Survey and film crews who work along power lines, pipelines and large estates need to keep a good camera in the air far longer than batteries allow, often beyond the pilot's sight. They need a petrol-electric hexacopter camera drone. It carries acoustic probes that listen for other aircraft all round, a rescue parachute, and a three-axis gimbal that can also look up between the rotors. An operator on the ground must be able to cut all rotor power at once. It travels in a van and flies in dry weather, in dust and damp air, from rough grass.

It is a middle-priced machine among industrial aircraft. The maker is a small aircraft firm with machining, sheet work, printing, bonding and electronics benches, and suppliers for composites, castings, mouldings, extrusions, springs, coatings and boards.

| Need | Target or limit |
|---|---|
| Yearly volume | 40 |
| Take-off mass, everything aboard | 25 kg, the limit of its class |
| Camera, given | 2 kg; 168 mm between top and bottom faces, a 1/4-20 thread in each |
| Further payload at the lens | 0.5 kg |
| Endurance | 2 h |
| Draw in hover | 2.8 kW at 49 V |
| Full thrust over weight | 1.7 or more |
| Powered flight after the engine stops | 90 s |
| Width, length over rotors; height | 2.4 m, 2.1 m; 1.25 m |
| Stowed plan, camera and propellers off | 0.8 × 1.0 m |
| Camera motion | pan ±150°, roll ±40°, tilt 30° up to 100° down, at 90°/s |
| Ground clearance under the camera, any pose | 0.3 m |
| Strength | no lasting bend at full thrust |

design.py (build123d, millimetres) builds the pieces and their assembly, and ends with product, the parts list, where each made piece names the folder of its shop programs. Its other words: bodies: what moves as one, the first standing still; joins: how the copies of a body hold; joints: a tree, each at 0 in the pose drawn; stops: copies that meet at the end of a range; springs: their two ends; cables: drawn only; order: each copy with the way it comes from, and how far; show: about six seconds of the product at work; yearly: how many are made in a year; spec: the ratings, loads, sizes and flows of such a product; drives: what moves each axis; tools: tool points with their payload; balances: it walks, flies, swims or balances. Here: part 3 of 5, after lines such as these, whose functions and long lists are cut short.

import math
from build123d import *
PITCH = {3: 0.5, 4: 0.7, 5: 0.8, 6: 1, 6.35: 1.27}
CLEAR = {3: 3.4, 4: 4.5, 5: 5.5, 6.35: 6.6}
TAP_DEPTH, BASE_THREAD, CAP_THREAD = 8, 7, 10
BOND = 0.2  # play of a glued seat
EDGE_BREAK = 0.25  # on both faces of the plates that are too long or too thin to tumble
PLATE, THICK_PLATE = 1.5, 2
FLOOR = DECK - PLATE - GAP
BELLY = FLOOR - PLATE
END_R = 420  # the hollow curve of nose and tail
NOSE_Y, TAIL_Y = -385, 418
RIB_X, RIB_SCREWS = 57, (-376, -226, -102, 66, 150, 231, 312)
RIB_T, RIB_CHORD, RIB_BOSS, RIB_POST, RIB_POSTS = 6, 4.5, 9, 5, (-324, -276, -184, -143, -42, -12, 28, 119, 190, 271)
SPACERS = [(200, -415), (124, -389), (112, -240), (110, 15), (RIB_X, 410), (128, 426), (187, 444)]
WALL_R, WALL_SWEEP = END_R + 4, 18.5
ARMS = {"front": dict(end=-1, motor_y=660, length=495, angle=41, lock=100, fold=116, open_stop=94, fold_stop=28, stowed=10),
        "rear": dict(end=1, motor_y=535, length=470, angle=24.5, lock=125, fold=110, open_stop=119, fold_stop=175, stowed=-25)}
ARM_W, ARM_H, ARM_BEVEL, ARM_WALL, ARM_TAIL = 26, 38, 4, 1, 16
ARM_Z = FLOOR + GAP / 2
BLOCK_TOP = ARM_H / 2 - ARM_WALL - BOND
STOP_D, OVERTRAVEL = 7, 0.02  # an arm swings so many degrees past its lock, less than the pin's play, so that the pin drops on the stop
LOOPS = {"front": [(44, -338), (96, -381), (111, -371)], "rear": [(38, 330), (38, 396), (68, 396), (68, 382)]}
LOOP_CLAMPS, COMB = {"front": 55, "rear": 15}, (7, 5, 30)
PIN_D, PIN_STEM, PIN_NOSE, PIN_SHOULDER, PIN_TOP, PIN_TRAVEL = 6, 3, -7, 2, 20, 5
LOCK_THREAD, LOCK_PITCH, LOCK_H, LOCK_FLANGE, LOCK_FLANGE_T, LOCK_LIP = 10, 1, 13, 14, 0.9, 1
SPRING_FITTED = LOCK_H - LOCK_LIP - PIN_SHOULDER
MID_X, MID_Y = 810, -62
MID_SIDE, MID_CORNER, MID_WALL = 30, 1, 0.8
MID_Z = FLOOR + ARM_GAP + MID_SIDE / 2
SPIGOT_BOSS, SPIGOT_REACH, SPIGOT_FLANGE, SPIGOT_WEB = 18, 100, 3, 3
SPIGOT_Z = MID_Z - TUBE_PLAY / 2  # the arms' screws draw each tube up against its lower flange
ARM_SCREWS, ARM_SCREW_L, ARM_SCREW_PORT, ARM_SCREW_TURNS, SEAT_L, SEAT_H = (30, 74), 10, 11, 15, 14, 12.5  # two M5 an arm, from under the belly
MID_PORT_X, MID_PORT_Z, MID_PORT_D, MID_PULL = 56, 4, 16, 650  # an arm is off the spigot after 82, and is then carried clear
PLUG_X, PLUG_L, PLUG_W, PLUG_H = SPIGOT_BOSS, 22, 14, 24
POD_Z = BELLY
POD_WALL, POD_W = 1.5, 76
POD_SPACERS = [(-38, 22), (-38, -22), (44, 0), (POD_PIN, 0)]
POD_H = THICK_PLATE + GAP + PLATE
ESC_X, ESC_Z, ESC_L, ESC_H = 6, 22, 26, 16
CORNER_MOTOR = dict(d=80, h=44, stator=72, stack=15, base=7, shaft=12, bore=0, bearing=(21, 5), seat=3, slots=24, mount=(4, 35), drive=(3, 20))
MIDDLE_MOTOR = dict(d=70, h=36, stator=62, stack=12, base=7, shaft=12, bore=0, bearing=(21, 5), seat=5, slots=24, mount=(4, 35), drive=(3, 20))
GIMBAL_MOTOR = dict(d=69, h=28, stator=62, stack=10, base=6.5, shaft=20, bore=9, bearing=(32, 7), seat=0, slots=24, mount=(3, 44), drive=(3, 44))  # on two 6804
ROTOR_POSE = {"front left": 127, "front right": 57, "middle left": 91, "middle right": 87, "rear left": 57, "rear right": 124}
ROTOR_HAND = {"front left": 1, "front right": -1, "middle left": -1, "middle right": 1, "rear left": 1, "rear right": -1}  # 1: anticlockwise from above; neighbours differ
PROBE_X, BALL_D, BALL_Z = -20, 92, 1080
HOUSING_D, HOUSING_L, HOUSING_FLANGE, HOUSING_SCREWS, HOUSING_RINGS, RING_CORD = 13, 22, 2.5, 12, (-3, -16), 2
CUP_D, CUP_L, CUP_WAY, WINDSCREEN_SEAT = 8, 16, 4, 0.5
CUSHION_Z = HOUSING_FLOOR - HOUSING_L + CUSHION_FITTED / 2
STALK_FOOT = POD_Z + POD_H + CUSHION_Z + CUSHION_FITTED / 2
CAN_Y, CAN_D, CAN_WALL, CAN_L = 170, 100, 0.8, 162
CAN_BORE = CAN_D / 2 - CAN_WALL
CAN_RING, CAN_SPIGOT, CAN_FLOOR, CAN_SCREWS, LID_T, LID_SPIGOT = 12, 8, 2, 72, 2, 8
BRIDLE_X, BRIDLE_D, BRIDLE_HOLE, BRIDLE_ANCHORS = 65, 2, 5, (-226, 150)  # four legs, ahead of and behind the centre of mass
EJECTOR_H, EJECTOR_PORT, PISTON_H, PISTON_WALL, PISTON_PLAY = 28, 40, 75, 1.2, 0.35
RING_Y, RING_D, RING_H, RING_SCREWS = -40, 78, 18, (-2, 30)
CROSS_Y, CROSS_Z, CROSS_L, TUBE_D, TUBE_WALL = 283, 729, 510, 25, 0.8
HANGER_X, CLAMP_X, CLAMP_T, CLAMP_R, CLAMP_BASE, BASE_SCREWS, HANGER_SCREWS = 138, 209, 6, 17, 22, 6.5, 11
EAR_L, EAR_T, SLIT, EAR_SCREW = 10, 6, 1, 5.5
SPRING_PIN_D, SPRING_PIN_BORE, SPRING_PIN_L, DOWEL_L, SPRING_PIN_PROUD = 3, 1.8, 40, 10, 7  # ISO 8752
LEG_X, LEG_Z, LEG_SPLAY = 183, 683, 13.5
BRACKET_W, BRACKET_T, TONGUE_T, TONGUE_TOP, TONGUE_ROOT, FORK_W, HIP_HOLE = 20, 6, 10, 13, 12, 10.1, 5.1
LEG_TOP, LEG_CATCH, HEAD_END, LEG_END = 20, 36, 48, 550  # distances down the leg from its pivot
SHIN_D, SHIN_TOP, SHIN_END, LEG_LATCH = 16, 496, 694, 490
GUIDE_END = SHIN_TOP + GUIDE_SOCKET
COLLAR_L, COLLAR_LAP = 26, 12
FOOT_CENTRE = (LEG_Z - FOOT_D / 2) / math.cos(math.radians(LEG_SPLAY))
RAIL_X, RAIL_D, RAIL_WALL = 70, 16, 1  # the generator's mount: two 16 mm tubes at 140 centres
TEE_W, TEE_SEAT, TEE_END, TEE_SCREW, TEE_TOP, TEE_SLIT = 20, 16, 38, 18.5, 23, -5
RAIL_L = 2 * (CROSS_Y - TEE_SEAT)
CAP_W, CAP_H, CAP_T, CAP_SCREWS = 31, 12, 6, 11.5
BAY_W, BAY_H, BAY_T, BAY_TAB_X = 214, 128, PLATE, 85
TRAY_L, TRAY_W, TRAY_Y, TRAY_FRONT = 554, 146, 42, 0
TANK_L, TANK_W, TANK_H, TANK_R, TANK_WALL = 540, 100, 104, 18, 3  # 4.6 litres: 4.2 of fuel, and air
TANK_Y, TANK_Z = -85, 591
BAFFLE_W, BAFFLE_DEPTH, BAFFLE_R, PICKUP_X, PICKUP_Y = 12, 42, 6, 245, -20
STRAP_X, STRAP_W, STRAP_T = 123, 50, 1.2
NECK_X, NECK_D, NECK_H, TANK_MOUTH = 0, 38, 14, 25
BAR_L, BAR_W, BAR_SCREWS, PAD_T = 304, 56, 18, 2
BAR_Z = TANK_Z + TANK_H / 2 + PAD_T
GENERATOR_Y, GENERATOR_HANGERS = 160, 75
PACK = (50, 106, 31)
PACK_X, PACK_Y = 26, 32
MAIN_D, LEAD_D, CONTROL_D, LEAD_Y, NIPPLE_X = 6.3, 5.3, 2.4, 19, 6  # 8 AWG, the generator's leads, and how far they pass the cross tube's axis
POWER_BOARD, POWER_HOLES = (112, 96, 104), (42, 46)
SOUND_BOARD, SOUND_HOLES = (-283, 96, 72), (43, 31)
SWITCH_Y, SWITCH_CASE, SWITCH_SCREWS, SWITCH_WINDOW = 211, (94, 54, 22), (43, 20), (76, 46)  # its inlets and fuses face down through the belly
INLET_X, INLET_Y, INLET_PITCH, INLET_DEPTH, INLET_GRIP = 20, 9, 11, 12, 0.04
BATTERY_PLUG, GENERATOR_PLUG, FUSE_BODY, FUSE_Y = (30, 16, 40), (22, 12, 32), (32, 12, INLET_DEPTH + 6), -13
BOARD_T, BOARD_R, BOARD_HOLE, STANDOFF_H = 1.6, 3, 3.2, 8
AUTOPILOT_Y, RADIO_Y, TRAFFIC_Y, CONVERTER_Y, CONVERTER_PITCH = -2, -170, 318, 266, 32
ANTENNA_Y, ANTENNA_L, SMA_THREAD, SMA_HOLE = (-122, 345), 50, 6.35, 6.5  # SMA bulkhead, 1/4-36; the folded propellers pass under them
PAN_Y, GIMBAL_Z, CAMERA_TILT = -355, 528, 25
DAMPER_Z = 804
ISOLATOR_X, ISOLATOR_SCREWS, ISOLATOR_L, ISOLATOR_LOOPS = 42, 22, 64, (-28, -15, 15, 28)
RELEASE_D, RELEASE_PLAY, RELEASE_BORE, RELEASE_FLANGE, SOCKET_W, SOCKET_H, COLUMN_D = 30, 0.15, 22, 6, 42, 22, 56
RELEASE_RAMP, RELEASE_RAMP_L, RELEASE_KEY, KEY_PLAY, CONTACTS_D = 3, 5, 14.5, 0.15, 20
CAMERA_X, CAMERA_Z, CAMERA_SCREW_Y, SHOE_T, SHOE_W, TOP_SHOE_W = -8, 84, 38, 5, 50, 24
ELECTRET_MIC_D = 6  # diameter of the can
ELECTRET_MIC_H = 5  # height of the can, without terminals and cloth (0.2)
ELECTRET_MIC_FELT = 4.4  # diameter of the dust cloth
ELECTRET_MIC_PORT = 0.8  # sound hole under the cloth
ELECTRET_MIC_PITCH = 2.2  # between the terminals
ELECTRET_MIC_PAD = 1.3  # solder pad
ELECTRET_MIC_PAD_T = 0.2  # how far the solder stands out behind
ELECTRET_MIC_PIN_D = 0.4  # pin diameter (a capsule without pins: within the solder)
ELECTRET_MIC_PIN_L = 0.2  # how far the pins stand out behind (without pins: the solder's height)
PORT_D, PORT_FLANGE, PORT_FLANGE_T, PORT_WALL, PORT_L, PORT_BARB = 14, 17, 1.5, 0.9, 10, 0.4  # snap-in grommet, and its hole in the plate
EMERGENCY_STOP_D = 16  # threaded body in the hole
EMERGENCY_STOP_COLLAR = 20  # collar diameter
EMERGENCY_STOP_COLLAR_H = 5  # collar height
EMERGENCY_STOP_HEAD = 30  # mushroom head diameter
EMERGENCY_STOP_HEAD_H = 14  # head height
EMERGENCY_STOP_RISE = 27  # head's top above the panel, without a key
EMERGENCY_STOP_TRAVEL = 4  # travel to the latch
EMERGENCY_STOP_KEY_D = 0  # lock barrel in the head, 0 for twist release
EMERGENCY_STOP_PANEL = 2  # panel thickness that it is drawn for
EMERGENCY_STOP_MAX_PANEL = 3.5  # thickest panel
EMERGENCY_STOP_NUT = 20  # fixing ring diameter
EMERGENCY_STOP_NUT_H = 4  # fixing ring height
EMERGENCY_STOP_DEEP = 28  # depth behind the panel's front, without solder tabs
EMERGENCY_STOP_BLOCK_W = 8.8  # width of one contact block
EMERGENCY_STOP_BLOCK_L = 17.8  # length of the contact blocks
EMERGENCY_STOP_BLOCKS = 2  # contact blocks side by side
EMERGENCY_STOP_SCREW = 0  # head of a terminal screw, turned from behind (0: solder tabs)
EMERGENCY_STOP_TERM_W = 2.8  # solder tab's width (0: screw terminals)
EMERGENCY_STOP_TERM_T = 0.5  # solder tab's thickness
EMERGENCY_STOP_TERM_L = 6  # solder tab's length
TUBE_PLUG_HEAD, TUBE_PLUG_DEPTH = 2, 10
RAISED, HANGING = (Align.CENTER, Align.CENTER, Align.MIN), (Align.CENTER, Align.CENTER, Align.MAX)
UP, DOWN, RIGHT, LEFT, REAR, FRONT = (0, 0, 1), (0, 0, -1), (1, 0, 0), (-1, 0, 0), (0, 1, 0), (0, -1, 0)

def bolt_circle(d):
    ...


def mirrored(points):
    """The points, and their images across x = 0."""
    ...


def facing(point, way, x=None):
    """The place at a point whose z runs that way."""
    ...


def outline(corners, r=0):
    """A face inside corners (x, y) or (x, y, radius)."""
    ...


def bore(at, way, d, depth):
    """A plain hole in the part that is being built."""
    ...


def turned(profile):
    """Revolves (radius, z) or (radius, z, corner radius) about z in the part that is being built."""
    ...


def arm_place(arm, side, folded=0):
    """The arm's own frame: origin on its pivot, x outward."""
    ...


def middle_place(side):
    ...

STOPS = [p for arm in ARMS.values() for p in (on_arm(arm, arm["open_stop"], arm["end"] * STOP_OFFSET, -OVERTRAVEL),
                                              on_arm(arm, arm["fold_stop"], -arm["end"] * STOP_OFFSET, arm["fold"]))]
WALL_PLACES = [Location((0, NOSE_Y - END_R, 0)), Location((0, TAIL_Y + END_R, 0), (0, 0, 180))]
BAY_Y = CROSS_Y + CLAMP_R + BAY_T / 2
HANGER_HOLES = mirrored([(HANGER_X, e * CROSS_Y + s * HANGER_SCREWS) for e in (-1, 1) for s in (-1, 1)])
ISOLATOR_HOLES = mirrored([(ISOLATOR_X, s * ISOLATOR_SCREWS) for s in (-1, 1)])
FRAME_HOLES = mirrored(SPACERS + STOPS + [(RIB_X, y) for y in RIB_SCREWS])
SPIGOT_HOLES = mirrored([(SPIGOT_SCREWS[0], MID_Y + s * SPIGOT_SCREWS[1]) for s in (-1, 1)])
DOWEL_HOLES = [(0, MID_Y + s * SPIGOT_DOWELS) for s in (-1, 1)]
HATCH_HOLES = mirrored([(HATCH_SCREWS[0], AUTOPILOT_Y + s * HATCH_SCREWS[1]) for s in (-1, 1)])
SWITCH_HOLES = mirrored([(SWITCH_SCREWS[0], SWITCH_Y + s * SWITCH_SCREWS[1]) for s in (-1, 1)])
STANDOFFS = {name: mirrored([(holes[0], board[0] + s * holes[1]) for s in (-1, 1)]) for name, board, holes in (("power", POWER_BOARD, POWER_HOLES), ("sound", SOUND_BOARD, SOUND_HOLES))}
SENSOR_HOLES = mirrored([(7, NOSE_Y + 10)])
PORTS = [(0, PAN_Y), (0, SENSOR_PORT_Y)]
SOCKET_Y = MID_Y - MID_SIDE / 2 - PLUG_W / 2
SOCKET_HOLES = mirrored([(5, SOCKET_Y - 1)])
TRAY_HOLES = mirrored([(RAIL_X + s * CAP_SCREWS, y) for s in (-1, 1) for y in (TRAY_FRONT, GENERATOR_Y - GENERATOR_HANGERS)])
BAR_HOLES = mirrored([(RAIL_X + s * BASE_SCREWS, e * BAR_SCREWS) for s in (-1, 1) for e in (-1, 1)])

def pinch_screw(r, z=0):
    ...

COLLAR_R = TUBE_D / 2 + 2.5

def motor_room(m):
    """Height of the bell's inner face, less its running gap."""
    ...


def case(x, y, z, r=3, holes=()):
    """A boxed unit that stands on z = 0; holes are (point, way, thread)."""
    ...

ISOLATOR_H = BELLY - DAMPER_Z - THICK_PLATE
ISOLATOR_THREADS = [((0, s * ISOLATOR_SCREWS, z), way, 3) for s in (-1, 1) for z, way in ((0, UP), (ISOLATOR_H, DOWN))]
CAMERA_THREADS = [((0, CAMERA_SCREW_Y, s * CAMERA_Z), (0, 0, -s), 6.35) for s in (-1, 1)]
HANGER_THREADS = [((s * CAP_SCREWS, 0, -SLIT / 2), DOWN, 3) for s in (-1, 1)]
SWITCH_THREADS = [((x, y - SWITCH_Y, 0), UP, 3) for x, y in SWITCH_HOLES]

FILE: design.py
def make_emergency_stop_body():
    with BuildPart() as body:
        Cylinder(EMERGENCY_STOP_COLLAR / 2, EMERGENCY_STOP_COLLAR_H, align=(Align.CENTER, Align.CENTER, Align.MIN))
        fillet(body.edges().group_by(Axis.Z)[-1], 1.2)
        Cylinder(EMERGENCY_STOP_D / 2, EMERGENCY_STOP_MAX_PANEL + EMERGENCY_STOP_NUT_H + 2, rotation=(180, 0, 0), align=(Align.CENTER, Align.CENTER, Align.MIN))
        with Locations((0, 0, EMERGENCY_STOP_COLLAR_H)):
            Cylinder(0.41 * EMERGENCY_STOP_D + 0.15, 2 * EMERGENCY_STOP_TRAVEL + 2, mode=Mode.SUBTRACT)  # the head's stem slides here
    return body.part


def make_emergency_stop_head():
    with BuildPart() as head:
        with Locations((0, 0, EMERGENCY_STOP_RISE - EMERGENCY_STOP_HEAD_H / 2)):
            Cylinder(EMERGENCY_STOP_HEAD / 2, EMERGENCY_STOP_HEAD_H)
        fillet(head.edges().group_by(Axis.Z)[-1], 0.5 * EMERGENCY_STOP_HEAD_H)
        fillet(head.edges().group_by(Axis.Z)[0], 1.5)
        with Locations((0, 0, EMERGENCY_STOP_COLLAR_H - 0.8)):
            Cylinder(0.41 * EMERGENCY_STOP_D, EMERGENCY_STOP_RISE - EMERGENCY_STOP_COLLAR_H - 2, align=(Align.CENTER, Align.CENTER, Align.MIN))
        if EMERGENCY_STOP_KEY_D:
            with Locations((0, 0, EMERGENCY_STOP_RISE - 1)):
                Cylinder(EMERGENCY_STOP_KEY_D / 2, 5, align=(Align.CENTER, Align.CENTER, Align.MIN))
            with Locations((0, 0, EMERGENCY_STOP_RISE + 4)):
                Box(2, 0.55 * EMERGENCY_STOP_KEY_D, 6, mode=Mode.SUBTRACT)  # keyway
        else:
            with BuildSketch(Plane.XY.offset(EMERGENCY_STOP_RISE)):  # arrows that show the way to turn
                for a in (0, 120, 240):
                    SlotArc(CenterArc((0, 0), 0.19 * EMERGENCY_STOP_HEAD, a, 60), 0.035 * EMERGENCY_STOP_HEAD)
                    with Locations(Location((0.19 * EMERGENCY_STOP_HEAD * math.cos(math.radians(a)), 0.19 * EMERGENCY_STOP_HEAD * math.sin(math.radians(a)), 0), (0, 0, a + 30))):
                        RegularPolygon(0.07 * EMERGENCY_STOP_HEAD, 3)
            extrude(amount=-0.7, mode=Mode.SUBTRACT)
    return head.part


def make_emergency_stop_nut():
    with BuildPart() as nut:
        with Locations((0, 0, -EMERGENCY_STOP_PANEL - EMERGENCY_STOP_NUT_H / 2)):
            Cylinder(EMERGENCY_STOP_NUT / 2, EMERGENCY_STOP_NUT_H)
            with PolarLocations(EMERGENCY_STOP_NUT / 2, 12):
                Cylinder(0.05 * EMERGENCY_STOP_NUT, EMERGENCY_STOP_NUT_H, mode=Mode.SUBTRACT)
            Cylinder(EMERGENCY_STOP_D / 2, EMERGENCY_STOP_NUT_H, mode=Mode.SUBTRACT)
    return nut.part


def make_emergency_stop_contacts():
    top = -EMERGENCY_STOP_MAX_PANEL - EMERGENCY_STOP_NUT_H - 2
    with BuildPart() as contacts:
        with Locations((0, 0, top - 3)):
            Box(EMERGENCY_STOP_COLLAR, EMERGENCY_STOP_COLLAR, 6)  # coupling on the body's end
        fillet(contacts.edges().filter_by(Axis.Z), 2)
        with Locations((0, 0, (top - 6 - EMERGENCY_STOP_DEEP) / 2)):
            with GridLocations(EMERGENCY_STOP_BLOCK_W, 0, EMERGENCY_STOP_BLOCKS, 1):
                Box(EMERGENCY_STOP_BLOCK_W - 0.3, EMERGENCY_STOP_BLOCK_L, EMERGENCY_STOP_DEEP + top - 6)
        if EMERGENCY_STOP_SCREW:
            with GridLocations(EMERGENCY_STOP_BLOCK_W, EMERGENCY_STOP_BLOCK_L, EMERGENCY_STOP_BLOCKS, 2):
                with Locations((0, 0, 8 - EMERGENCY_STOP_DEEP)):
                    Box(4.5, 12, 4.5, mode=Mode.SUBTRACT)  # the wire goes in at the block's end
            with GridLocations(EMERGENCY_STOP_BLOCK_W, EMERGENCY_STOP_BLOCK_L - 10, EMERGENCY_STOP_BLOCKS, 2):
                with Locations((0, 0, -EMERGENCY_STOP_DEEP)):
                    Cylinder(EMERGENCY_STOP_SCREW / 2 + 0.5, 6, mode=Mode.SUBTRACT)
                with Locations((0, 0, 2.2 - EMERGENCY_STOP_DEEP)):
                    Cylinder(EMERGENCY_STOP_SCREW / 2, 2.4)  # terminal screw, sunk
                with Locations((0, 0, 1 - EMERGENCY_STOP_DEEP)):
                    Box(EMERGENCY_STOP_SCREW, 1, 1.6, mode=Mode.SUBTRACT)
        else:
            with Locations((0, 0, -EMERGENCY_STOP_DEEP - EMERGENCY_STOP_TERM_L / 2)):
                with GridLocations(EMERGENCY_STOP_BLOCK_W, EMERGENCY_STOP_BLOCK_L - 1.6 * EMERGENCY_STOP_TERM_W, EMERGENCY_STOP_BLOCKS, 2):
                    Box(EMERGENCY_STOP_TERM_W, EMERGENCY_STOP_TERM_T, EMERGENCY_STOP_TERM_L)
    return contacts.part


def panel_nut(d, flats):
    with BuildPart() as nut:
        with BuildSketch():
            RegularPolygon(flats / 2, 6, major_radius=False)
            Circle(d / 2, mode=Mode.SUBTRACT)
        extrude(amount=2)
    return nut.part


def make_antenna():
    """A helical stub that hangs from its bulkhead, clear of the plates."""
    with BuildPart() as stub:
        turned([(0, -ANTENNA_L), (3, -ANTENNA_L, 2.5), (4.5, -12), (4.5, 0), (SMA_THREAD / 2, 0), (SMA_THREAD / 2, 8), (0, 8)])
    return stub.part


def make_isolator():
    """Two bars joined by loops of wire rope."""
    with BuildPart() as unit:
        with Locations((0, 0, 4), (0, 0, ISOLATOR_H - 4)):
            Box(10, ISOLATOR_L, 8)
        for k, y in enumerate(ISOLATOR_LOOPS):
            with Locations(Location((0, y, ISOLATOR_H / 2), (0, 0, 6 if k % 2 else -6))):
                Torus(ISOLATOR_H / 2 - 4, 1.5, rotation=(90, 0, 0))
        for at, way, m in ISOLATOR_THREADS:
            bore(at, way, m, TAP_DEPTH)
    return unit.part


def make_receiver():
    with BuildPart() as puck:
        r = RING_D / 2 - 3.2
        turned([(0, 0), (r, 0), (r, RING_H - 6.5, 2), (r - 14, RING_H - 5.5, 30), (0, RING_H - 5.5)])
    return puck.part


def make_ejector():
    with BuildPart() as unit:
        turned([(0, 0), (CAN_SCREWS / 2 + 5, 0), (CAN_SCREWS / 2 + 5, 1.5), (30, 1.5), (30, EJECTOR_H, 2), (0, EJECTOR_H)])
        with Locations(*bolt_circle(CAN_SCREWS)):
            Hole(CLEAR[3] / 2)
    return unit.part


def make_canopy():
    r, height = CAN_BORE - PISTON_PLAY - PISTON_WALL, CAN_RING + CAN_L - CAN_FLOOR - EJECTOR_H - PISTON_WALL
    with BuildPart() as pack:
        turned([(0, 0), (r, 0, 4), (r, height - 24, 20), (r - 4, height, 5), (0, height)])
    return pack.part


def strap(corners, thickness, width):
    """A closed band round corners (x, y, radius), along z."""
    inner = outline(corners)
    with BuildPart() as band:
        with BuildSketch():
            add(Face(inner.outer_wire().offset_2d(thickness)))
            add(inner, mode=Mode.SUBTRACT)
        extrude(amount=width / 2, both=True)
    return band.part


def make_tank_strap():
    w, h, r, top = TANK_W / 2 - STRAP_T, TANK_H / 2 - STRAP_T, TANK_R - STRAP_T, BAR_Z + THICK_PLATE - TANK_Z
    side = [(w, -h, r), (w, h - 6, 14), (BAR_W / 2 - EDGE_BREAK, top, 1)]  # drawn tight over the bar's broken edges
    return strap(side + [(-x, y, k) for x, y, k in reversed(side)], STRAP_T, STRAP_W)


def make_pack_strap():
    w = PACK_X + PACK[0] / 2 + 0.3
    return strap([(w, -PLATE, 0.3), (w, PAD_T + PACK[2], 0.8), (-w, PAD_T + PACK[2], 0.8), (-w, -PLATE, 0.3)], STRAP_T, 20)


def make_fuel_cap():
    """An expanding stopper with nipples for the feed and the vent, a roll-over valve, a self-sealing filler coupling and a level probe; z = 0 is the rim of the neck."""
    r, bung = NECK_D / 2, TANK_MOUTH / 2 + 0.4
    with BuildPart() as cap:
        turned([(0, -9), (bung - 1.5, -9), (bung, -5), (bung, 0), (r, 0), (r, 3, 2), (0, 3)])
        with Locations(*mirrored([(NIPPLE_X, 0, 3)])):
            Cylinder(3.5, 6, align=RAISED)
            Hole(2.5)
        with Locations((0, -8, 3)):
            Cylinder(4.5, 14, align=RAISED)
        with Locations((0, 8, 3)):
            Cylinder(2, TANK_H + NECK_H - 2 * TANK_WALL, align=HANGING)
    return cap.part


FILTER_H, FILTER_Z = 18, TANK_Z - TANK_H / 2 + TANK_WALL + 0.1


def make_fuel_filter():
    with BuildPart() as clunk:
        turned([(0, 0), (5, 0, 5), (5, FILTER_H - 6), (2.5, FILTER_H - 4), (2.5, FILTER_H), (0, FILTER_H)])
    return clunk.part


INLETS = {"Main fuse": (-INLET_X, FUSE_Y, FUSE_BODY), "Generator fuse": (INLET_X, FUSE_Y, FUSE_BODY),
          "Battery plug": (-INLET_X, INLET_Y, BATTERY_PLUG), "Generator plug": (INLET_X, INLET_Y, GENERATOR_PLUG)}


def make_main_switch():
    """Both sources pass it; it opens when the stop loop does."""
    body = case(*SWITCH_CASE, 3, SWITCH_THREADS)
    with BuildPart() as switch:
        add(body)
        for x, y, (w, d, _) in INLETS.values():
            with BuildSketch():
                with Locations((x, y)):
                    RectangleRounded(w - INLET_GRIP, d - INLET_GRIP, 3)
            extrude(amount=INLET_DEPTH, mode=Mode.SUBTRACT)
    return switch.part


GENERATOR_TOP, CRANK_Z, ALTERNATOR_L = -34, -128, 94


def make_generator_hanger():
    """A saddle for a 16 mm rail over a rubber damper."""
    with BuildPart() as hanger:
        with Locations((0, 0, -SLIT / 2)):
            Box(CAP_W, 10, 15, align=HANGING)
        Cylinder(RAIL_D / 2, CAP_W, rotation=(90, 0, 0), mode=Mode.SUBTRACT)
        turned([(0, -15), (11, -15), (11, -19), (8, -24, 4), (11, -30), (11, GENERATOR_TOP), (0, GENERATOR_TOP)])
        for at, way, m in HANGER_THREADS:
            bore(at, way, m, 10)
    return hanger.part


def make_generator_frame():
    """Top plate and finned rectifier."""
    x, y = RAIL_X + 16, GENERATOR_HANGERS + 16
    with BuildPart() as frame:
        corners = [(x, -y, 12), (x - 28, 0, 120), (x, y, 12), (0, y - 22, 120)]
        extrude(Pos(0, 0, GENERATOR_TOP) * outline(corners + [(-a, -b, r) for a, b, r in corners]), -3)
        with Locations((0, 0, GENERATOR_TOP - 3)):
            Box(84, 110, 36, align=HANGING)
            with GridLocations(88, 9, 2, 12):
                Box(8, 2.5, 36, align=HANGING)
    return frame.part


def make_generator_engine():
    """Two-stroke single: crankcase, fan shroud, inverted finned cylinder, plug, carburettor with air filter, and silencer."""
    with BuildPart() as engine:
        with Locations((0, 8, GENERATOR_TOP - 39)):
            Box(60, 60, 30, align=HANGING)
        with Locations(facing((0, -25, CRANK_Z), REAR)):
            Cylinder(42, 70, align=RAISED)
        with Locations(facing((0, 45, CRANK_Z), REAR)):
            Cylinder(54, 38, align=RAISED)
        with Locations(facing((0, 83, CRANK_Z), REAR)):
            Cone(54, 30, 22, align=RAISED)
        with Locations((0, 8, CRANK_Z)):
            Cylinder(24, 106, align=HANGING)
            Cylinder(6, 137, align=HANGING)
        with Locations(*[(0, 8, CRANK_Z - 52 - 8 * k) for k in range(7)]):
            Box(70, 62, 2.5)
        with Locations(facing((0, 8, CRANK_Z - 26), LEFT)):
            Cylinder(17, 66, align=RAISED)
        with Locations(facing((-62, 8, CRANK_Z - 26), LEFT)):
            Cylinder(30, 46, align=RAISED)
        extrude(Plane.YZ * Pos(14, CRANK_Z - 50, 44) * outline([(-38, -52), (38, -52), (38, 52), (-38, 52)], 14), 40)
        with Locations(facing((0, 8, CRANK_Z - 64), RIGHT)):
            Cylinder(12, 50, align=RAISED)
    return engine.part


def make_generator_alternator():
    """Outer-rotor alternator and starter in a ribbed drum with a grille."""
    with BuildPart() as drum:
        with BuildSketch():
            Circle(48)
            with PolarLocations(49, 20):
                Rectangle(6, 3)
        extrude(amount=ALTERNATOR_L)
        with Locations((0, 0, ALTERNATOR_L)):
            with PolarLocations(28, 10):
                Hole(6, 4)
    return drum.part


def make_stop_button():
    with BuildPart() as button:
        turned([(0, 0), (8, 0), (8, 8), (13, 8), (13, 15, 4), (0, 15)])
    return button.part


LENS_FRONT, HOOD_FRONT, BODY_FRONT, BODY_BACK = -98, -132, -14, 92
MOUNT_Y, MOUNT_THREAD, HOOD_THREAD, LENS_THREAD_L = BODY_FRONT - 8, 42, 80, 6  # M42 x 1 lens mount and M80 x 1 hood thread
LENS_L = MOUNT_Y - LENS_FRONT
RECORD_BUTTONS = [(64, -10, 30), (-91, -26, 32)]
MOUNT_D, MOUNT_SCREWS, SIDE_KNOBS = 94, mirrored([(37, 38), (37, -38)]), [(6, -16), (6, -36), (6, -56), (44, -58)]


def fine_thread(d, at, way, male, length=LENS_THREAD_L, pitch=1):
    return {"male": male, "d": d, "pitch": pitch, "from": list(at), "to": [a + w * length for a, w in zip(at, way)]}


def make_camera_body():
    """Box body with its fan grille, a hand grip on one side and a media bay on the other; the lens looks along -y."""
    with BuildPart() as body:
        extrude(Plane.YZ * outline([(BODY_FRONT, -CAMERA_Z, 3), (BODY_BACK - 16, -CAMERA_Z, 6), (BODY_BACK, 16 - CAMERA_Z, 6), (BODY_BACK, CAMERA_Z - 16, 6), (BODY_BACK - 16, CAMERA_Z, 6),
                                    (8, CAMERA_Z, 4), (BODY_FRONT, CAMERA_Z - 18, 4)]), 50, both=True)
        fillet(body.faces().filter_by(Axis.X).edges(), 2.5)
        extrude(Pos(0, 0, -CAMERA_Z) * outline([(-48, -8, 0), (-48, 56, 0), (-112, 56, 14), (-112, -26, 16), (-74, -26, 12), (-66, -8, 6)]), CAMERA_Z + 44)
        extrude(Plane.YZ * Pos(0, 0, 48) * outline([(-10, -76), (70, -76), (70, 44), (-10, 44)], 10), 31)
        with Locations(facing((0, BODY_FRONT, 0), FRONT)):
            Cylinder(MOUNT_D / 2, BODY_FRONT - MOUNT_Y, align=RAISED)
        bore((0, MOUNT_Y, 0), REAR, MOUNT_THREAD, LENS_THREAD_L + 2)
        with Locations(*[facing((79, y, z), RIGHT) for y, z in SIDE_KNOBS], (-88, 6, 44)):
            Cylinder(5, 4, align=RAISED)
        with Locations((-82, -26, -20)):
            Box(1.2, 2, 120, mode=Mode.SUBTRACT)  # the grip's seam
        with Locations(*[(9.5 * k, BODY_FRONT, 56) for k in range(-4, 5)]):
            Box(5, 8, 8, mode=Mode.SUBTRACT)
        with Locations(*[(s * x, -3, CAMERA_Z - 9) for s in (-1, 1) for x in (17, 25, 33, 41)]):
            Box(4, 14, 14, mode=Mode.SUBTRACT)
        for at, way, m in CAMERA_THREADS:
            bore(at, way, m, TAP_DEPTH)
    return body.part


def make_camera_lens():
    """z runs forward from the lens mount."""
    mount, rim = MOUNT_THREAD / 2, HOOD_THREAD / 2
    with BuildPart() as lens:
        turned([(0, -LENS_THREAD_L), (mount, -LENS_THREAD_L), (mount, 0), (38, 0), (38, 14), (41, 16), (41, 38), (38, 40), (38, 50), (rim, 52), (rim, LENS_L), (33, LENS_L),
                (28, LENS_L - 8), (0, LENS_L - 8)])
    return lens.part


def make_lens_glass():
    with BuildPart() as glass:
        turned([(0, 0), (27, 0), (27, 1), (12, 6, 45), (0, 6)])
    return glass.part


def make_matte_box():
    """z runs forward from the lens's rim, on which it is screwed."""
    depth = LENS_FRONT - HOOD_FRONT
    window = lambda z, w, h: Pos(0, 0, z) * outline([(-w / 2, -h / 2), (w / 2, -h / 2), (w / 2, h / 2), (-w / 2, h / 2)], 3)
    with BuildPart() as hood:
        loft([window(0, 112, 90), window(10, 112, 90), window(depth, 142, 100)], ruled=True)
        loft([window(0, 86, 68), window(10, 86, 68), window(depth, 136, 94)], ruled=True, mode=Mode.SUBTRACT)
        Cylinder(HOOD_THREAD / 2 + 4, 2 * LENS_THREAD_L, align=HANGING)
        bore((0, 0, 0), DOWN, HOOD_THREAD, 2 * LENS_THREAD_L)
    return hood.part


def make_record_button():
    with BuildPart() as button:
        turned([(0, 0), (6, 0), (6, 3, 1.5), (0, 3)])
    return button.part


def make_electret_mic_can():
    with BuildPart() as can:
        Cylinder(ELECTRET_MIC_D / 2, ELECTRET_MIC_H, align=(Align.CENTER, Align.CENTER, Align.MIN))
        fillet(can.edges().group_by(Axis.Z)[-1], 0.25)
        fillet(can.edges().group_by(Axis.Z)[0], 0.15)  # the edge is rolled over the board
        Cylinder(ELECTRET_MIC_D / 2 - 0.6, 0.2, align=(Align.CENTER, Align.CENTER, Align.MIN), mode=Mode.SUBTRACT)
        with Locations((0, 0, 0.2)):
            Cylinder(ELECTRET_MIC_D / 2 - 0.2, ELECTRET_MIC_H - 0.4, align=(Align.CENTER, Align.CENTER, Align.MIN), mode=Mode.SUBTRACT)
        with Locations((0, 0, ELECTRET_MIC_H)):
            Cylinder(ELECTRET_MIC_PORT / 2, 1, mode=Mode.SUBTRACT)
    return can.part


def make_electret_mic_cloth():
    with BuildPart() as cloth:
        with Locations((0, 0, ELECTRET_MIC_H)):
            Cylinder(ELECTRET_MIC_FELT / 2, 0.2, align=(Align.CENTER, Align.CENTER, Align.MIN))
    return cloth.part


def make_electret_mic_board():
    with BuildPart() as board:
        with Locations((0, 0, 0.2)):
            Cylinder(ELECTRET_MIC_D / 2 - 0.2, 0.4, align=(Align.CENTER, Align.CENTER, Align.MIN))
    return board.part


def make_electret_mic_terminals():
    with BuildPart() as terminals:
        with Locations((-ELECTRET_MIC_PITCH / 2, 0, 0.2), (ELECTRET_MIC_PITCH / 2, 0, 0.2)):
            Cylinder(ELECTRET_MIC_PAD / 2, ELECTRET_MIC_PAD_T + 0.2, align=(Align.CENTER, Align.CENTER, Align.MAX))
            Cylinder(ELECTRET_MIC_PIN_D / 2, ELECTRET_MIC_PIN_L + 0.2, align=(Align.CENTER, Align.CENTER, Align.MAX))
        with Locations((ELECTRET_MIC_PITCH / 2, 0, 0.2)):  # the track that joins ground to the can
            Box(ELECTRET_MIC_D / 2 - 0.6 - ELECTRET_MIC_PITCH / 2, ELECTRET_MIC_PAD / 2, 0.05, align=(Align.MIN, Align.CENTER, Align.MAX))
    return terminals.part


def make_grommet():
    """Its flange lies on z = 0; four barbed fingers spring out under the plate."""
    r, under = PORT_D / 2 - 0.05, -PLATE - 0.05
    hole = r - PORT_WALL
    with BuildPart() as grommet:
        turned([(hole, -PORT_L), (r, -PORT_L), (r, under - 3), (r + PORT_BARB, under - 0.3), (r + PORT_BARB, under), (r, under), (r, 0), (PORT_FLANGE / 2, 0),
                (PORT_FLANGE / 2, PORT_FLANGE_T, 0.5), (hole, PORT_FLANGE_T, 1)])
        with PolarLocations(0, 2, angular_range=180):
            Box(PORT_FLANGE, 2, PORT_L, align=HANGING, mode=Mode.SUBTRACT)
    return grommet.part


def make_bridle_bush():
    """Keeps a leg of the bridle off the top plate's edge; its flange lies under z = 0."""
    r, hole, top = (BRIDLE_HOLE - BOND) / 2, CLEAR[3] / 2, PLATE + 0.5
    with BuildPart() as bush:
        turned([(hole, -1, 0.5), (4, -1), (4, 0), (r, 0), (r, top), (hole, top, 0.5)])
    return bush.part


def tube_plug(d):
    """A ribbed plug in the end of a tube, which lies below z = 0."""
    r, sleeve, rib = d / 2, d / 2 - TUBE_WALL - 1, d / 2 - TUBE_WALL + 0.2
    with BuildPart() as plug:
        turned([(0, 0), (sleeve - 1.2, 0), (sleeve - 1.2, -TUBE_PLUG_DEPTH), (sleeve, -TUBE_PLUG_DEPTH), (sleeve, 0), (r, 0), (r, TUBE_PLUG_HEAD, 0.8), (0, TUBE_PLUG_HEAD)])
        for z in (-3, -6, -9):
            turned([(sleeve, z), (rib, z + 0.3), (rib, z + 0.7), (sleeve, z + 0.9)])
    return plug.part


# ---------------------------------------------------------------- where each copy lies, and the order in which it goes in
PLACES, BODIES, ORDER = {}, {"airframe": []}, []
JOINS, JOINTS, END_STOPS, SPRINGS, DRIVES = [], [], [], [], []
HERE = Location()
FRAME_SCREW, SHORT_SCREW, CLAMP_SCREW, CAP_SCREW = "Frame screw with thread lock", "Short screw with thread lock", "Clamp screw with thread lock", "Cap screw with thread lock"
MOTOR_SCREW, LONG_PROP_SCREW, SHORT_PROP_SCREW = "Motor screw with thread lock", "Adapter screw with thread lock", "Propeller screw with thread lock"
ARM_SCREW = "Arm screw with locking patch"
SIDES = {"left": -1, "right": 1}


def numbers(v):
    return [round(c, 3) for c in v]


def direction(place, way):
    return numbers((place * Pos(*way)).position - place.position)


def point(place, x=0, y=0, z=0):
    return numbers((place * Pos(x, y, z)).position)


class Bench:
    """Steps of the assembly, given in a frame of their own."""

    def __init__(self, steps, frame=HERE, body="airframe"):
        self.steps, self.frame, self.body = steps, frame, body

    def at(self, place=HERE, body=None):
        return Bench(self.steps, self.frame * place, body or self.body)

    def copy(self, piece, place=HERE, body=None):
        PLACES.setdefault(piece, []).append(self.frame * place)
        name = f"{piece}-{len(PLACES[piece])}"
        BODIES.setdefault(body or self.body, []).append(name)
        return name

    def step(self, names, way=UP, travel=60, **more):
        self.steps.append({"put": list(names), "from": direction(self.frame, way), "travel": travel, **more} if self.steps else {"put": list(names)})

    def put(self, piece, place=HERE, way=UP, travel=60, body=None, to=None, by="glue"):
        name = self.copy(piece, place, body)
        self.step([name], way, travel)
        if to:
            JOINS.append([name, to, by])
        return name

    def drive_in(self, piece, places, travel=14):
        """Screws and the like, each along its own z; those that point the same way make one step."""
        names, ways = [self.copy(piece, place) for place in places], [tuple(direction(place, UP)) for place in places]
        for way in dict.fromkeys(ways):
            self.step([n for n, w in zip(names, ways) if w == way], way, travel)
        return names

    def screws(self, piece, plan, z, way=UP, travel=14):
        return self.drive_in(piece, [facing((x, y, z), way) for x, y in plan], travel)

    def aside(self):
        """A bench for a group that is built first."""
        return Bench([], self.frame, self.body)

    def take(self, name, group, way=UP, travel=80, **more):
        ORDER.append({"group": name, "steps": group.steps})
        self.step(["@" + name], way, travel, **more)


def fit_motor(bench, kind, m, place, turned_place, moving, travel=60):
    """A whole outrunner; it comes along its own z."""
    base = bench.copy(f"{kind} motor base", place)
    stator = bench.copy(f"{kind} motor stator", place)
    inside = [bench.copy(f"{kind} motor bearing", place * Pos(0, 0, z)) for z in (3.3, motor_room(m) - m["bearing"][1])]
    inside += [bench.copy("Gimbal motor encoder", place * Pos(0, 0, 0.5))] if m["bore"] else []
    bell = bench.copy(f"{kind} motor bell", turned_place, moving)
    bench.step([base, stator, *inside, bell], [c * travel / abs(travel) for c in direction(place, UP)], abs(travel))
    return [stator, bell]


def fit_lock(bench, place, name):
    """A spring pin; the place lies on the plate's outer face, z outward. Gives the pin."""
    lock = bench.at(place)
    body = lock.put("Lock body", way=DOWN, travel=20)
    lock.put("Lock nut", travel=20)
    spring = lock.put("Lock spring", Pos(0, 0, PIN_SHOULDER), DOWN, 20)
    pin = lock.put("Lock pin", way=DOWN, travel=30, body=name)
    knob = lock.put("Lock knob", Pos(0, 0, LOCK_H), travel=15, body=name)
    JOINTS.append({"name": name, "type": "slide", "on": "airframe", "moves": name, "at": point(lock.frame), "axis": direction(lock.frame, UP), "range": [0, PIN_TRAVEL]})
    END_STOPS.extend([{"joint": name, "at": 0, "between": [knob, body]}, {"joint": name, "at": PIN_TRAVEL, "between": [pin, body]}])
    SPRINGS.append({"copy": spring, "from": [name, point(lock.frame, z=PIN_SHOULDER)], "to": ["airframe", point(lock.frame, z=PIN_SHOULDER + SPRING_FITTED)]})
    return pin


PODS = {}


def fit_pod(bench, place, name, kind, m, tube):
    """Pod, motor, controller and probe on the end of an arm; the place lies under the motor plate."""
    pod = bench.at(place)
    PODS[name] = pod.frame
    pod.put(f"{kind} pod", Pos(0, 0, THICK_PLATE), RIGHT, 50, to=tube)
    pod.put("Motor plate", way=DOWN, travel=20)
    pod.screws("Spacer", POD_SPACERS, THICK_PLATE, travel=50)
    pod.screws(FRAME_SCREW, POD_SPACERS, 0, DOWN)
    spun = pod.frame.inverse() * Location(pod.frame.position, (0, 0, ROTOR_POSE[name]))
    by = fit_motor(pod, kind, m, Rot(180, 0, 0), spun * Rot(180, 0, 0), f"{name} rotor")
    pod.screws(MOTOR_SCREW, bolt_circle(m["mount"][1]), THICK_PLATE, travel=50)
    pod.put("Speed controller", Pos(ESC_X, 0, ESC_Z - ESC_H / 2), travel=40)
    pod.drive_in(MOTOR_SCREW, [facing((ESC_X, s * POD_W / 2, ESC_Z), (0, s, 0)) for s in (-1, 1)])
    cover = pod.aside()
    lid = cover.put("Pod lid", Pos(0, 0, POD_H - PLATE))
    for s in (-1, 1):
        cover.put("Clinch nut", facing((PROBE_X, s * HOUSING_SCREWS, POD_H - PLATE), DOWN), DOWN, 6, to=lid, by="press")
    pod.take(f"{name} lid", cover, travel=20)
    pod.screws(FRAME_SCREW, POD_SPACERS, POD_H)
    probe = pod.at(Pos(PROBE_X, 0, POD_H))
    probe.put("Probe housing", travel=30)
    probe.put("Probe cushion", Pos(0, 0, CUSHION_Z), travel=30)
    rings = [probe.put("Probe ring", Pos(0, 0, z), travel=30) for z in reversed(HOUSING_RINGS)]
    probe.screws(SHORT_SCREW, [(0, HOUSING_SCREWS), (0, -HOUSING_SCREWS)], HOUSING_FLANGE)
    height = lambda z: Pos(0, 0, z - POD_Z - POD_H)
    stalk = probe.put("Probe stalk", height(STALK_FOOT), travel=30)
    JOINS.extend([stalk, soft, "press"] for soft in rings)  # the rings grip by friction, and the stalk pulls out
    cup = probe.put("Microphone cup", height(BALL_Z - CUP_L), travel=20, to=stalk)
    capsule = [probe.copy(f"Microphone {part}", height(BALL_Z - ELECTRET_MIC_H)) for part in ("can", "cloth", "board", "terminals")]
    probe.step(capsule, travel=10)
    JOINS.append([capsule[0], cup, "glue"])
    probe.put("Windscreen", height(BALL_Z), travel=60, to=cup)
    JOINTS.append({"name": f"{name} rotor", "type": "hinge", "on": bench.body, "moves": f"{name} rotor", "at": point(pod.frame, z=-m["h"] / 2), "axis": [0, 0, ROTOR_HAND[name]]})
    rated, peak, rpm = (2.2, 3.4, 4200) if kind == "Corner" else (1.0, 1.6, 5200)
    DRIVES.append({"joint": f"{name} rotor", "by": by, "rated": rated, "peak": peak, "speed": 6 * rpm})

def fit_undercarriage(main):
    tubes, tees, rails = {}, {}, {}
    cross_place = lambda e: facing((-CROSS_L / 2, e * CROSS_Y, CROSS_Z), RIGHT, REAR)
    tee_place = lambda s, e: facing((s * RAIL_X, e * CROSS_Y, CROSS_Z), (-e, 0, 0), (0, -e, 0))
    tubes[-1] = main.put("Cross tube", cross_place(-1))
    for s in (-1, 1):
        tees[s, -1] = main.put("Rail tee", tee_place(s, -1), (s, 0, 0), CROSS_L / 2)
        rails[s] = main.put("Rail", facing((s * RAIL_X, -RAIL_L / 2, CROSS_Z), REAR), REAR, 40, to=tees[s, -1])
        tees[s, 1] = main.put("Rail tee", tee_place(s, 1), REAR, 40, to=rails[s])
    tubes[1] = main.put("Cross tube", cross_place(1), RIGHT, CROSS_L)
    for e in (-1, 1):
        for s in (-1, 1):
            main.at(tee_place(s, e)).put("Spring pin", facing((-CLAMP_R, 0, 0), RIGHT), LEFT, SPRING_PIN_L + 5, to=tubes[e], by="press")
        main.put("Bay frame", facing((0, e * (BAY_Y + BAY_T / 2), BELLY), (0, -e, 0), (e, 0, 0)), (0, e, 0), 20)
        main.drive_in(CAP_SCREW, [tee_place(s, e) * facing((-CLAMP_R - BAY_T, TEE_SCREW, 0), LEFT) for s in (-1, 1)], 25)
        for side, s in SIDES.items():
            JOINS.append([tees[s, e], tubes[e], "clamp"])
            for piece, x in (("Tube hanger", HANGER_X), ("Bracket clamp", CLAMP_X)):
                place = facing((s * x, e * CROSS_Y, CROSS_Z), (e, 0, 0), (0, e, 0))
                main.put(piece, place, (s, 0, 0), CROSS_L / 2 - x + 10, to=tubes[e], by="clamp")
                main.drive_in(CLAMP_SCREW, [place * pinch_screw(CLAMP_R)])
            main.put("Spring pin", facing((s * CLAMP_X, e * CROSS_Y, CROSS_Z + CLAMP_R + SPRING_PIN_PROUD), DOWN), UP, SPRING_PIN_L, to=tubes[e], by="press")
            pivot = (s * LEG_X, e * CROSS_Y, LEG_Z)
            main.put("Leg bracket", facing(pivot, (0, -s, 0), (s, 0, 0)), DOWN, 20)
            main.screws(CLAMP_SCREW, [(s * x, e * CROSS_Y + k * BASE_SCREWS) for x in (HANGER_X, CLAMP_X) for k in (-1, 1)], CROSS_Z - CLAMP_BASE - BRACKET_T, DOWN)
            hip = main.at(Location(pivot, (0, 0, 0 if s > 0 else 180)) * Rot(0, -LEG_SPLAY, 0))
            leg, down = hip.aside(), lambda distance: Pos(0, 0, -distance)
            leg.put("Leg head")
            upper = leg.put("Upper leg", down(LEG_END), DOWN, 40)
            leg.drive_in("Leg catch", [facing((TUBE_D / 2, 0, -LEG_CATCH), RIGHT, REAR)])
            guide = leg.put("Leg guide", down(GUIDE_END), DOWN, 90)
            lower = leg.put("Lower leg", down(SHIN_END), DOWN, 90, to=guide)
            leg.drive_in("Leg catch" if e > 0 else "Leg latch", [facing((TUBE_D / 2, 0, -LEG_LATCH), RIGHT, UP)])
            collar_place = down(LEG_END + COLLAR_L - COLLAR_LAP) * Rot(0, 0, -90 * s)
            collar = leg.put("Leg collar", collar_place, DOWN, 170, to=upper, by="clamp")
            JOINS.append([collar, lower, "clamp"])
            leg.drive_in(CLAMP_SCREW, [collar_place * pinch_screw(COLLAR_R, COLLAR_L - COLLAR_LAP)])
            leg.put("Foot", down(FOOT_CENTRE), DOWN, 40, to=lower)
            hip.take(f"{'rear' if e > 0 else 'front'} {side} leg", leg, DOWN, 40)
            main.put("Cross tube plug", facing((s * CROSS_L / 2, e * CROSS_Y, CROSS_Z), (s, 0, 0)), (s, 0, 0), 15, to=tubes[e], by="press")
            main.drive_in("Leg bolt", [facing((s * LEG_X, e * (CROSS_Y + BRACKET_W / 2), LEG_Z), (0, e, 0))], 35)
            main.drive_in("Lock nut M5", [facing((s * LEG_X, e * (CROSS_Y - BRACKET_W / 2), LEG_Z), (0, -e, 0))])
    main.put("Lead grip", Pos(0, CROSS_Y, CROSS_Z), FRONT, 20, to=tubes[1])
    return rails


def fit_power_plant(main, rails):
    on_rail = lambda s, y, up: facing((s * RAIL_X, y, CROSS_Z), REAR if up else FRONT, RIGHT)
    cap_screws = lambda s, y: [(s * RAIL_X + k * CAP_SCREWS, y) for k in (-1, 1)]
    for s in (-1, 1):
        for y in (TANK_Y - BAR_SCREWS, TANK_Y + BAR_SCREWS):
            main.put("Tank hanger", on_rail(s, y, False), DOWN, 20, to=rails[s], by="clamp")
            main.put("Rail cap", on_rail(s, y, True), UP, 20, to=rails[s], by="clamp")
            main.screws(CAP_SCREW, cap_screws(s, y), CROSS_Z + CAP_H, travel=25)
    bar = main.put("Tank bar", Pos(0, TANK_Y, BAR_Z), DOWN, 20)
    main.screws(FRAME_SCREW, [(x, TANK_Y + y) for x, y in BAR_HOLES], BAR_Z, DOWN)
    for s in (-1, 1):
        main.put("Tank pad", Pos(s * RAIL_X, TANK_Y, BAR_Z - PAD_T), DOWN, 10, to=bar)
    tank = main.put("Fuel tank", Pos(0, TANK_Y, TANK_Z), DOWN, 40)
    for s in (-1, 1):
        band = main.copy("Tank strap", facing((s * STRAP_X, TANK_Y, TANK_Z), RIGHT, REAR))
        main.steps.append({"put": [band], "in_place": "wound"})
        JOINS.extend([[band, tank, "tie"], [band, bar, "tie"]])  # drawn tight and closed by hook and loop
    for s in (-1, 1):  # each is pushed along to its end of the tank on its stiff hose
        pickup = main.copy("Fuel filter", Pos(s * PICKUP_X, TANK_Y + PICKUP_Y, FILTER_Z))
        main.steps.append({"put": [pickup], "path": [[0, 0, 5], [NECK_X - s * PICKUP_X, 0, 0], [0, -PICKUP_Y, 0], [0, 0, TANK_H + NECK_H]]})
        JOINS.append([pickup, tank, "rests"])
    main.put("Fuel cap", Pos(NECK_X, TANK_Y, TANK_Z + TANK_H / 2 + NECK_H), travel=TANK_H + NECK_H, to=tank, by="press")  # its screw swells it in the neck
    plant = main.at(Pos(0, GENERATOR_Y, CROSS_Z))
    feet = [(s, e * GENERATOR_HANGERS) for s in (-1, 1) for e in (-1, 1)]
    hangers = [plant.copy("Generator hanger", Pos(s * RAIL_X, y)) for s, y in feet]
    plant.step([plant.copy("Generator frame"), *hangers, plant.copy("Generator engine"), plant.copy("Generator alternator", facing((0, -25, CRANK_Z), FRONT)),
                plant.copy("Generator stop button", facing((0, 55, GENERATOR_TOP - 21), REAR))], DOWN, 60)
    for (s, y), hanger in zip(feet, hangers):
        JOINS.append([hanger, rails[s], "clamp"])
        main.put("Rail cap", on_rail(s, GENERATOR_Y + y, True), UP, 20, to=rails[s], by="clamp")
    for s in (-1, 1):
        main.screws(CAP_SCREW, cap_screws(s, GENERATOR_Y + GENERATOR_HANGERS), CROSS_Z + CAP_H, travel=25)
        main.put("Rail saddle", on_rail(s, TRAY_FRONT, False), DOWN, 20, to=rails[s], by="clamp")
        main.put("Rail cap", on_rail(s, TRAY_FRONT, True), UP, 20, to=rails[s], by="clamp")
    tray = main.put("Battery tray", Pos(0, TRAY_Y, TRAY_Z - PLATE), travel=20)
    main.screws(CAP_SCREW, TRAY_HOLES, TRAY_Z, travel=25)
    main.put("Battery pad", Pos(0, PACK_Y, TRAY_Z), travel=10, to=tray)
    return tray


def fit_supply(main, tray, switch):
    """Fuses, packs and generator are plugged in last, from under the belly."""
    packs = [main.put("Buffer battery", Pos(s * PACK_X, PACK_Y, TRAY_Z + PAD_T), travel=30) for s in (-1, 1)]
    band = main.copy("Battery strap", facing((0, PACK_Y, TRAY_Z), FRONT, RIGHT))
    main.steps.append({"put": [band], "in_place": "threaded"})
    JOINS.extend([band, held, "tie"] for held in (tray, *packs))  # hook and loop
    for piece, (x, y, _) in INLETS.items():  # held by their contacts' springs
        main.put(piece, facing((x, SWITCH_Y + y, FLOOR + INLET_DEPTH), DOWN, RIGHT), DOWN, 20, to=switch, by="press")


RELEASED = {}


def fit_middle_arms(body):
    beam, doublers = body.aside(), {}
    spigot = beam.put("Centre spigot", facing((0, MID_Y, SPIGOT_Z), FRONT, RIGHT))
    beam.put("Arm socket", Pos(0, SOCKET_Y, FLOOR), FRONT, 20)
    for side, s in SIDES.items():
        name = f"middle {side}"
        root = beam.at(middle_place(s), f"{name} arm")
        arm = root.aside()
        tube = arm.put("Middle arm")
        doublers[side] = arm.put("Arm doubler", Pos(0, 0, -MID_SIDE / 2 - PLATE), DOWN, 10, to=tube)
        arm.put("Arm plug", Pos(PLUG_X, s * (SOCKET_Y - MID_Y), 0), (0, -s, 0), 20, to=tube)
        fit_pod(arm, Pos(MID_X, 0, POD_Z - MID_Z), name, "Middle", MIDDLE_MOTOR, tube)
        root.take(f"{name} arm", arm, RIGHT, SPIGOT_REACH + 20)
        END_STOPS.append({"joint": f"{name} arm", "at": 0, "between": [tube, spigot]})
    body.take("middle arms", beam, travel=100)
    for x, y in DOWEL_HOLES:
        body.put("Spigot dowel", Pos(x, y, BELLY), DOWN, 15, to=spigot, by="press")
    body.screws(MOTOR_SCREW, SPIGOT_HOLES, BELLY, DOWN)
    for side, s in SIDES.items():
        name, undone = f"middle {side}", {}
        for which, x in zip(("inner", "outer"), ARM_SCREWS):
            joint, seat = f"{name} {which} screw", (s * x, MID_Y, MID_Z - MID_SIDE / 2 - PLATE)
            fastener = body.put(ARM_SCREW, facing(seat, DOWN), DOWN, 14, body=joint)
            undone[joint] = 360 * ARM_SCREW_TURNS
            JOINTS.append({"name": joint, "type": "screw", "on": "airframe", "moves": joint, "at": numbers(seat), "axis": list(DOWN), "pitch": PITCH[5],
                           "range": [0, undone[joint]], "comes_out": True})
        JOINTS.append({"name": f"{name} arm", "type": "slide", "on": "airframe", "moves": f"{name} arm", "at": point(middle_place(s), SPIGOT_BOSS), "axis": [s, 0, 0], "range": [0, MID_PULL],
                       "comes_out": True, "after": undone, "holds_by": [fastener, doublers[side]]})
        RELEASED[side] = {**undone, f"{name} arm": MID_PULL}


def fit_body(main):
    """Gives the stop posts and the main switch."""
    body = main.aside()
    plate = body.put("Bottom plate", Pos(0, 0, BELLY))
    for name in STANDOFFS:
        for x, y in STANDOFFS[name]:
            body.put("Standoff", Pos(x, y, BELLY), DOWN, 12, to=plate, by="press")
    for x, y in HATCH_HOLES:
        body.put("Clinch nut", Pos(x, y, FLOOR), UP, 6, to=plate, by="press")
    for x, y in PORTS:
        body.put("Grommet", Pos(x, y, FLOOR), travel=15, to=plate, by="snap")
    for y in ANTENNA_Y:
        body.put("Antenna", Pos(0, y, BELLY), DOWN, 15)
        body.put("Antenna nut", Pos(0, y, FLOOR), travel=10)
    for end, (*_, start, corner, _) in LOOPS.items():
        way = (Vector(corner) - Vector(start)).normalized()
        at, foot = Vector(start) + way * LOOP_CLAMPS[end], way.rotate(Axis.Z, 90 * ARMS[end]["end"])
        for s in (-1, 1):
            body.put("Cable clamp", facing((s * at.X, at.Y, FLOOR), UP, (s * foot.X, foot.Y, 0)), travel=10, to=plate)
    body.screws("Spacer", mirrored(SPACERS), FLOOR, travel=20)
    posts = body.screws("Stop post", mirrored(STOPS), FLOOR, travel=20)
    fit_middle_arms(body)
    for piece, name, size in (("Power board", "power", POWER_BOARD), ("Acoustic board", "sound", SOUND_BOARD)):
        body.put(piece, Pos(0, size[0], BELLY + STANDOFF_H))
        body.screws(SHORT_SCREW, STANDOFFS[name], BOARD_Z)
    switch = body.put("Main switch", Pos(0, SWITCH_Y, FLOOR))
    for s in (-1, 1):
        rib = body.aside()
        rib.put("Frame rib", facing((s * RIB_X - RIB_T / 2, 0, FLOOR), RIGHT, REAR))
        rib.drive_in("Bridle anchor", [facing((s * (RIB_X + RIB_T / 2), y, ARM_Z), (s, 0, 0)) for y in BRIDLE_ANCHORS])
        body.take(f"{'left' if s < 0 else 'right'} rib", rib, travel=50)
    body.screws(FRAME_SCREW, FRAME_HOLES + SOCKET_HOLES + SWITCH_HOLES, BELLY, DOWN)
    for piece, x, y in (("Radio", 0, RADIO_Y), ("Traffic receiver", 0, TRAFFIC_Y), ("Converter 5 V", -CONVERTER_PITCH, CONVERTER_Y),
                        ("Converter 6 V", 0, CONVERTER_Y), ("Converter 15 V", CONVERTER_PITCH, CONVERTER_Y)):
        body.put(piece, Pos(x, y, FLOOR), to=plate)  # on foam mounting tape, which peels off
    body.put("Obstacle sensor", facing((0, SENSOR_HOLES[0][1], BELLY), DOWN, RIGHT), DOWN, 20)
    body.screws(FRAME_SCREW, SENSOR_HOLES, FLOOR)
    main.take("lower body", body)
    main.screws(FRAME_SCREW, HANGER_HOLES, FLOOR)
    nose = main.at(Pos(0, PAN_Y, 0))
    mount = nose.aside()
    carrier = mount.put("Damper plate", Pos(0, 0, DAMPER_Z))
    mount.put("Gimbal socket", Pos(0, 0, DAMPER_Z), travel=10, to=carrier)
    socket = mount.put("Release socket", Pos(0, 0, DAMPER_Z - SOCKET_H), DOWN, 20)
    mount.put("Spring pin", facing((-SPRING_PIN_L / 2, RELEASE_KEY, RELEASE_Z), RIGHT), RIGHT, SPRING_PIN_L + 5, to=socket, by="press")
    mount.screws(FRAME_SCREW, bolt_circle(GIMBAL_MOTOR["mount"][1]), DAMPER_Z + THICK_PLATE)
    for s in (-1, 1):
        mount.put("Wire rope isolator", Pos(s * ISOLATOR_X, 0, DAMPER_Z + THICK_PLATE), travel=20)
    mount.screws(FRAME_SCREW, ISOLATOR_HOLES, DAMPER_Z, DOWN)
    nose.take("gimbal mount", mount, DOWN, 30)
    nose.screws(FRAME_SCREW, ISOLATOR_HOLES, FLOOR)
    main.put("End wall", WALL_PLACES[0] * Pos(0, 0, FLOOR), travel=50)
    tail = main.aside()
    tail.put("Tail wall", WALL_PLACES[1] * Pos(0, 0, FLOOR))
    collar = facing((0, HALT_Y, ARM_Z), REAR, RIGHT)
    tail.step([tail.copy("Emergency stop body", collar), tail.copy("Emergency stop head", collar)], REAR, 35)
    tail.put("Emergency stop nut", facing((0, TAIL_Y + END_R - WALL_R - PLATE / 2 + EMERGENCY_STOP_PANEL, ARM_Z), REAR, RIGHT), FRONT, 15)
    tail.put("Emergency stop contacts", collar, FRONT, 15)
    main.take("tail wall", tail, travel=50)
    return posts, switch


def fit_corner_arms(main, posts):
    """Gives the lock bush of each folding arm."""
    bushes = {}
    for k, (end, size) in enumerate(ARMS.items()):
        for side, s in SIDES.items():
            name = f"{end} {side}"
            root = main.at(arm_place(size, s), f"{name} arm")
            arm = root.aside()
            tube = arm.put(f"{end.capitalize()} arm")
            blocks = [("Lock block", size["lock"]), *([("Stop block", size["fold_stop"])] if end == "front" else []), ("Root block", 0)]
            lock, *_, pivot = [arm.put(block, facing((x, 0, 0), RIGHT, REAR), LEFT, x + 2 * ARM_TAIL, to=tube) for block, x in blocks]
            for way in (UP, DOWN):
                arm.put("Thrust bush", facing((0, 0, way[2] * BLOCK_TOP), way), way, 15, to=pivot, by="press")
            bushes[name] = arm.put("Lock bush", Pos(size["lock"], 0, BLOCK_TOP), travel=15, to=lock)
            fit_pod(arm, Pos(size["length"], 0, POD_Z - ARM_Z), name, "Corner", CORNER_MOTOR, tube)
            root.take(f"{name} arm", arm, travel=60)
            JOINTS.append({"name": f"{name} fold", "type": "hinge", "on": "airframe", "moves": f"{name} arm", "at": point(root.frame), "axis": [0, 0, -size["end"] * s],
                           "range": [-OVERTRAVEL, size["fold"]],
                           "after": {**RELEASED[side], f"{name} pin": PIN_TRAVEL, f"{name} rotor": size["stowed"] * s * ROTOR_HAND[name]}})
            END_STOPS.extend({"joint": f"{name} fold", "at": at, "between": [tube, posts[4 * k + 2 * n + (s < 0)]]} for n, at in enumerate((-OVERTRAVEL, size["fold"])))
    return bushes
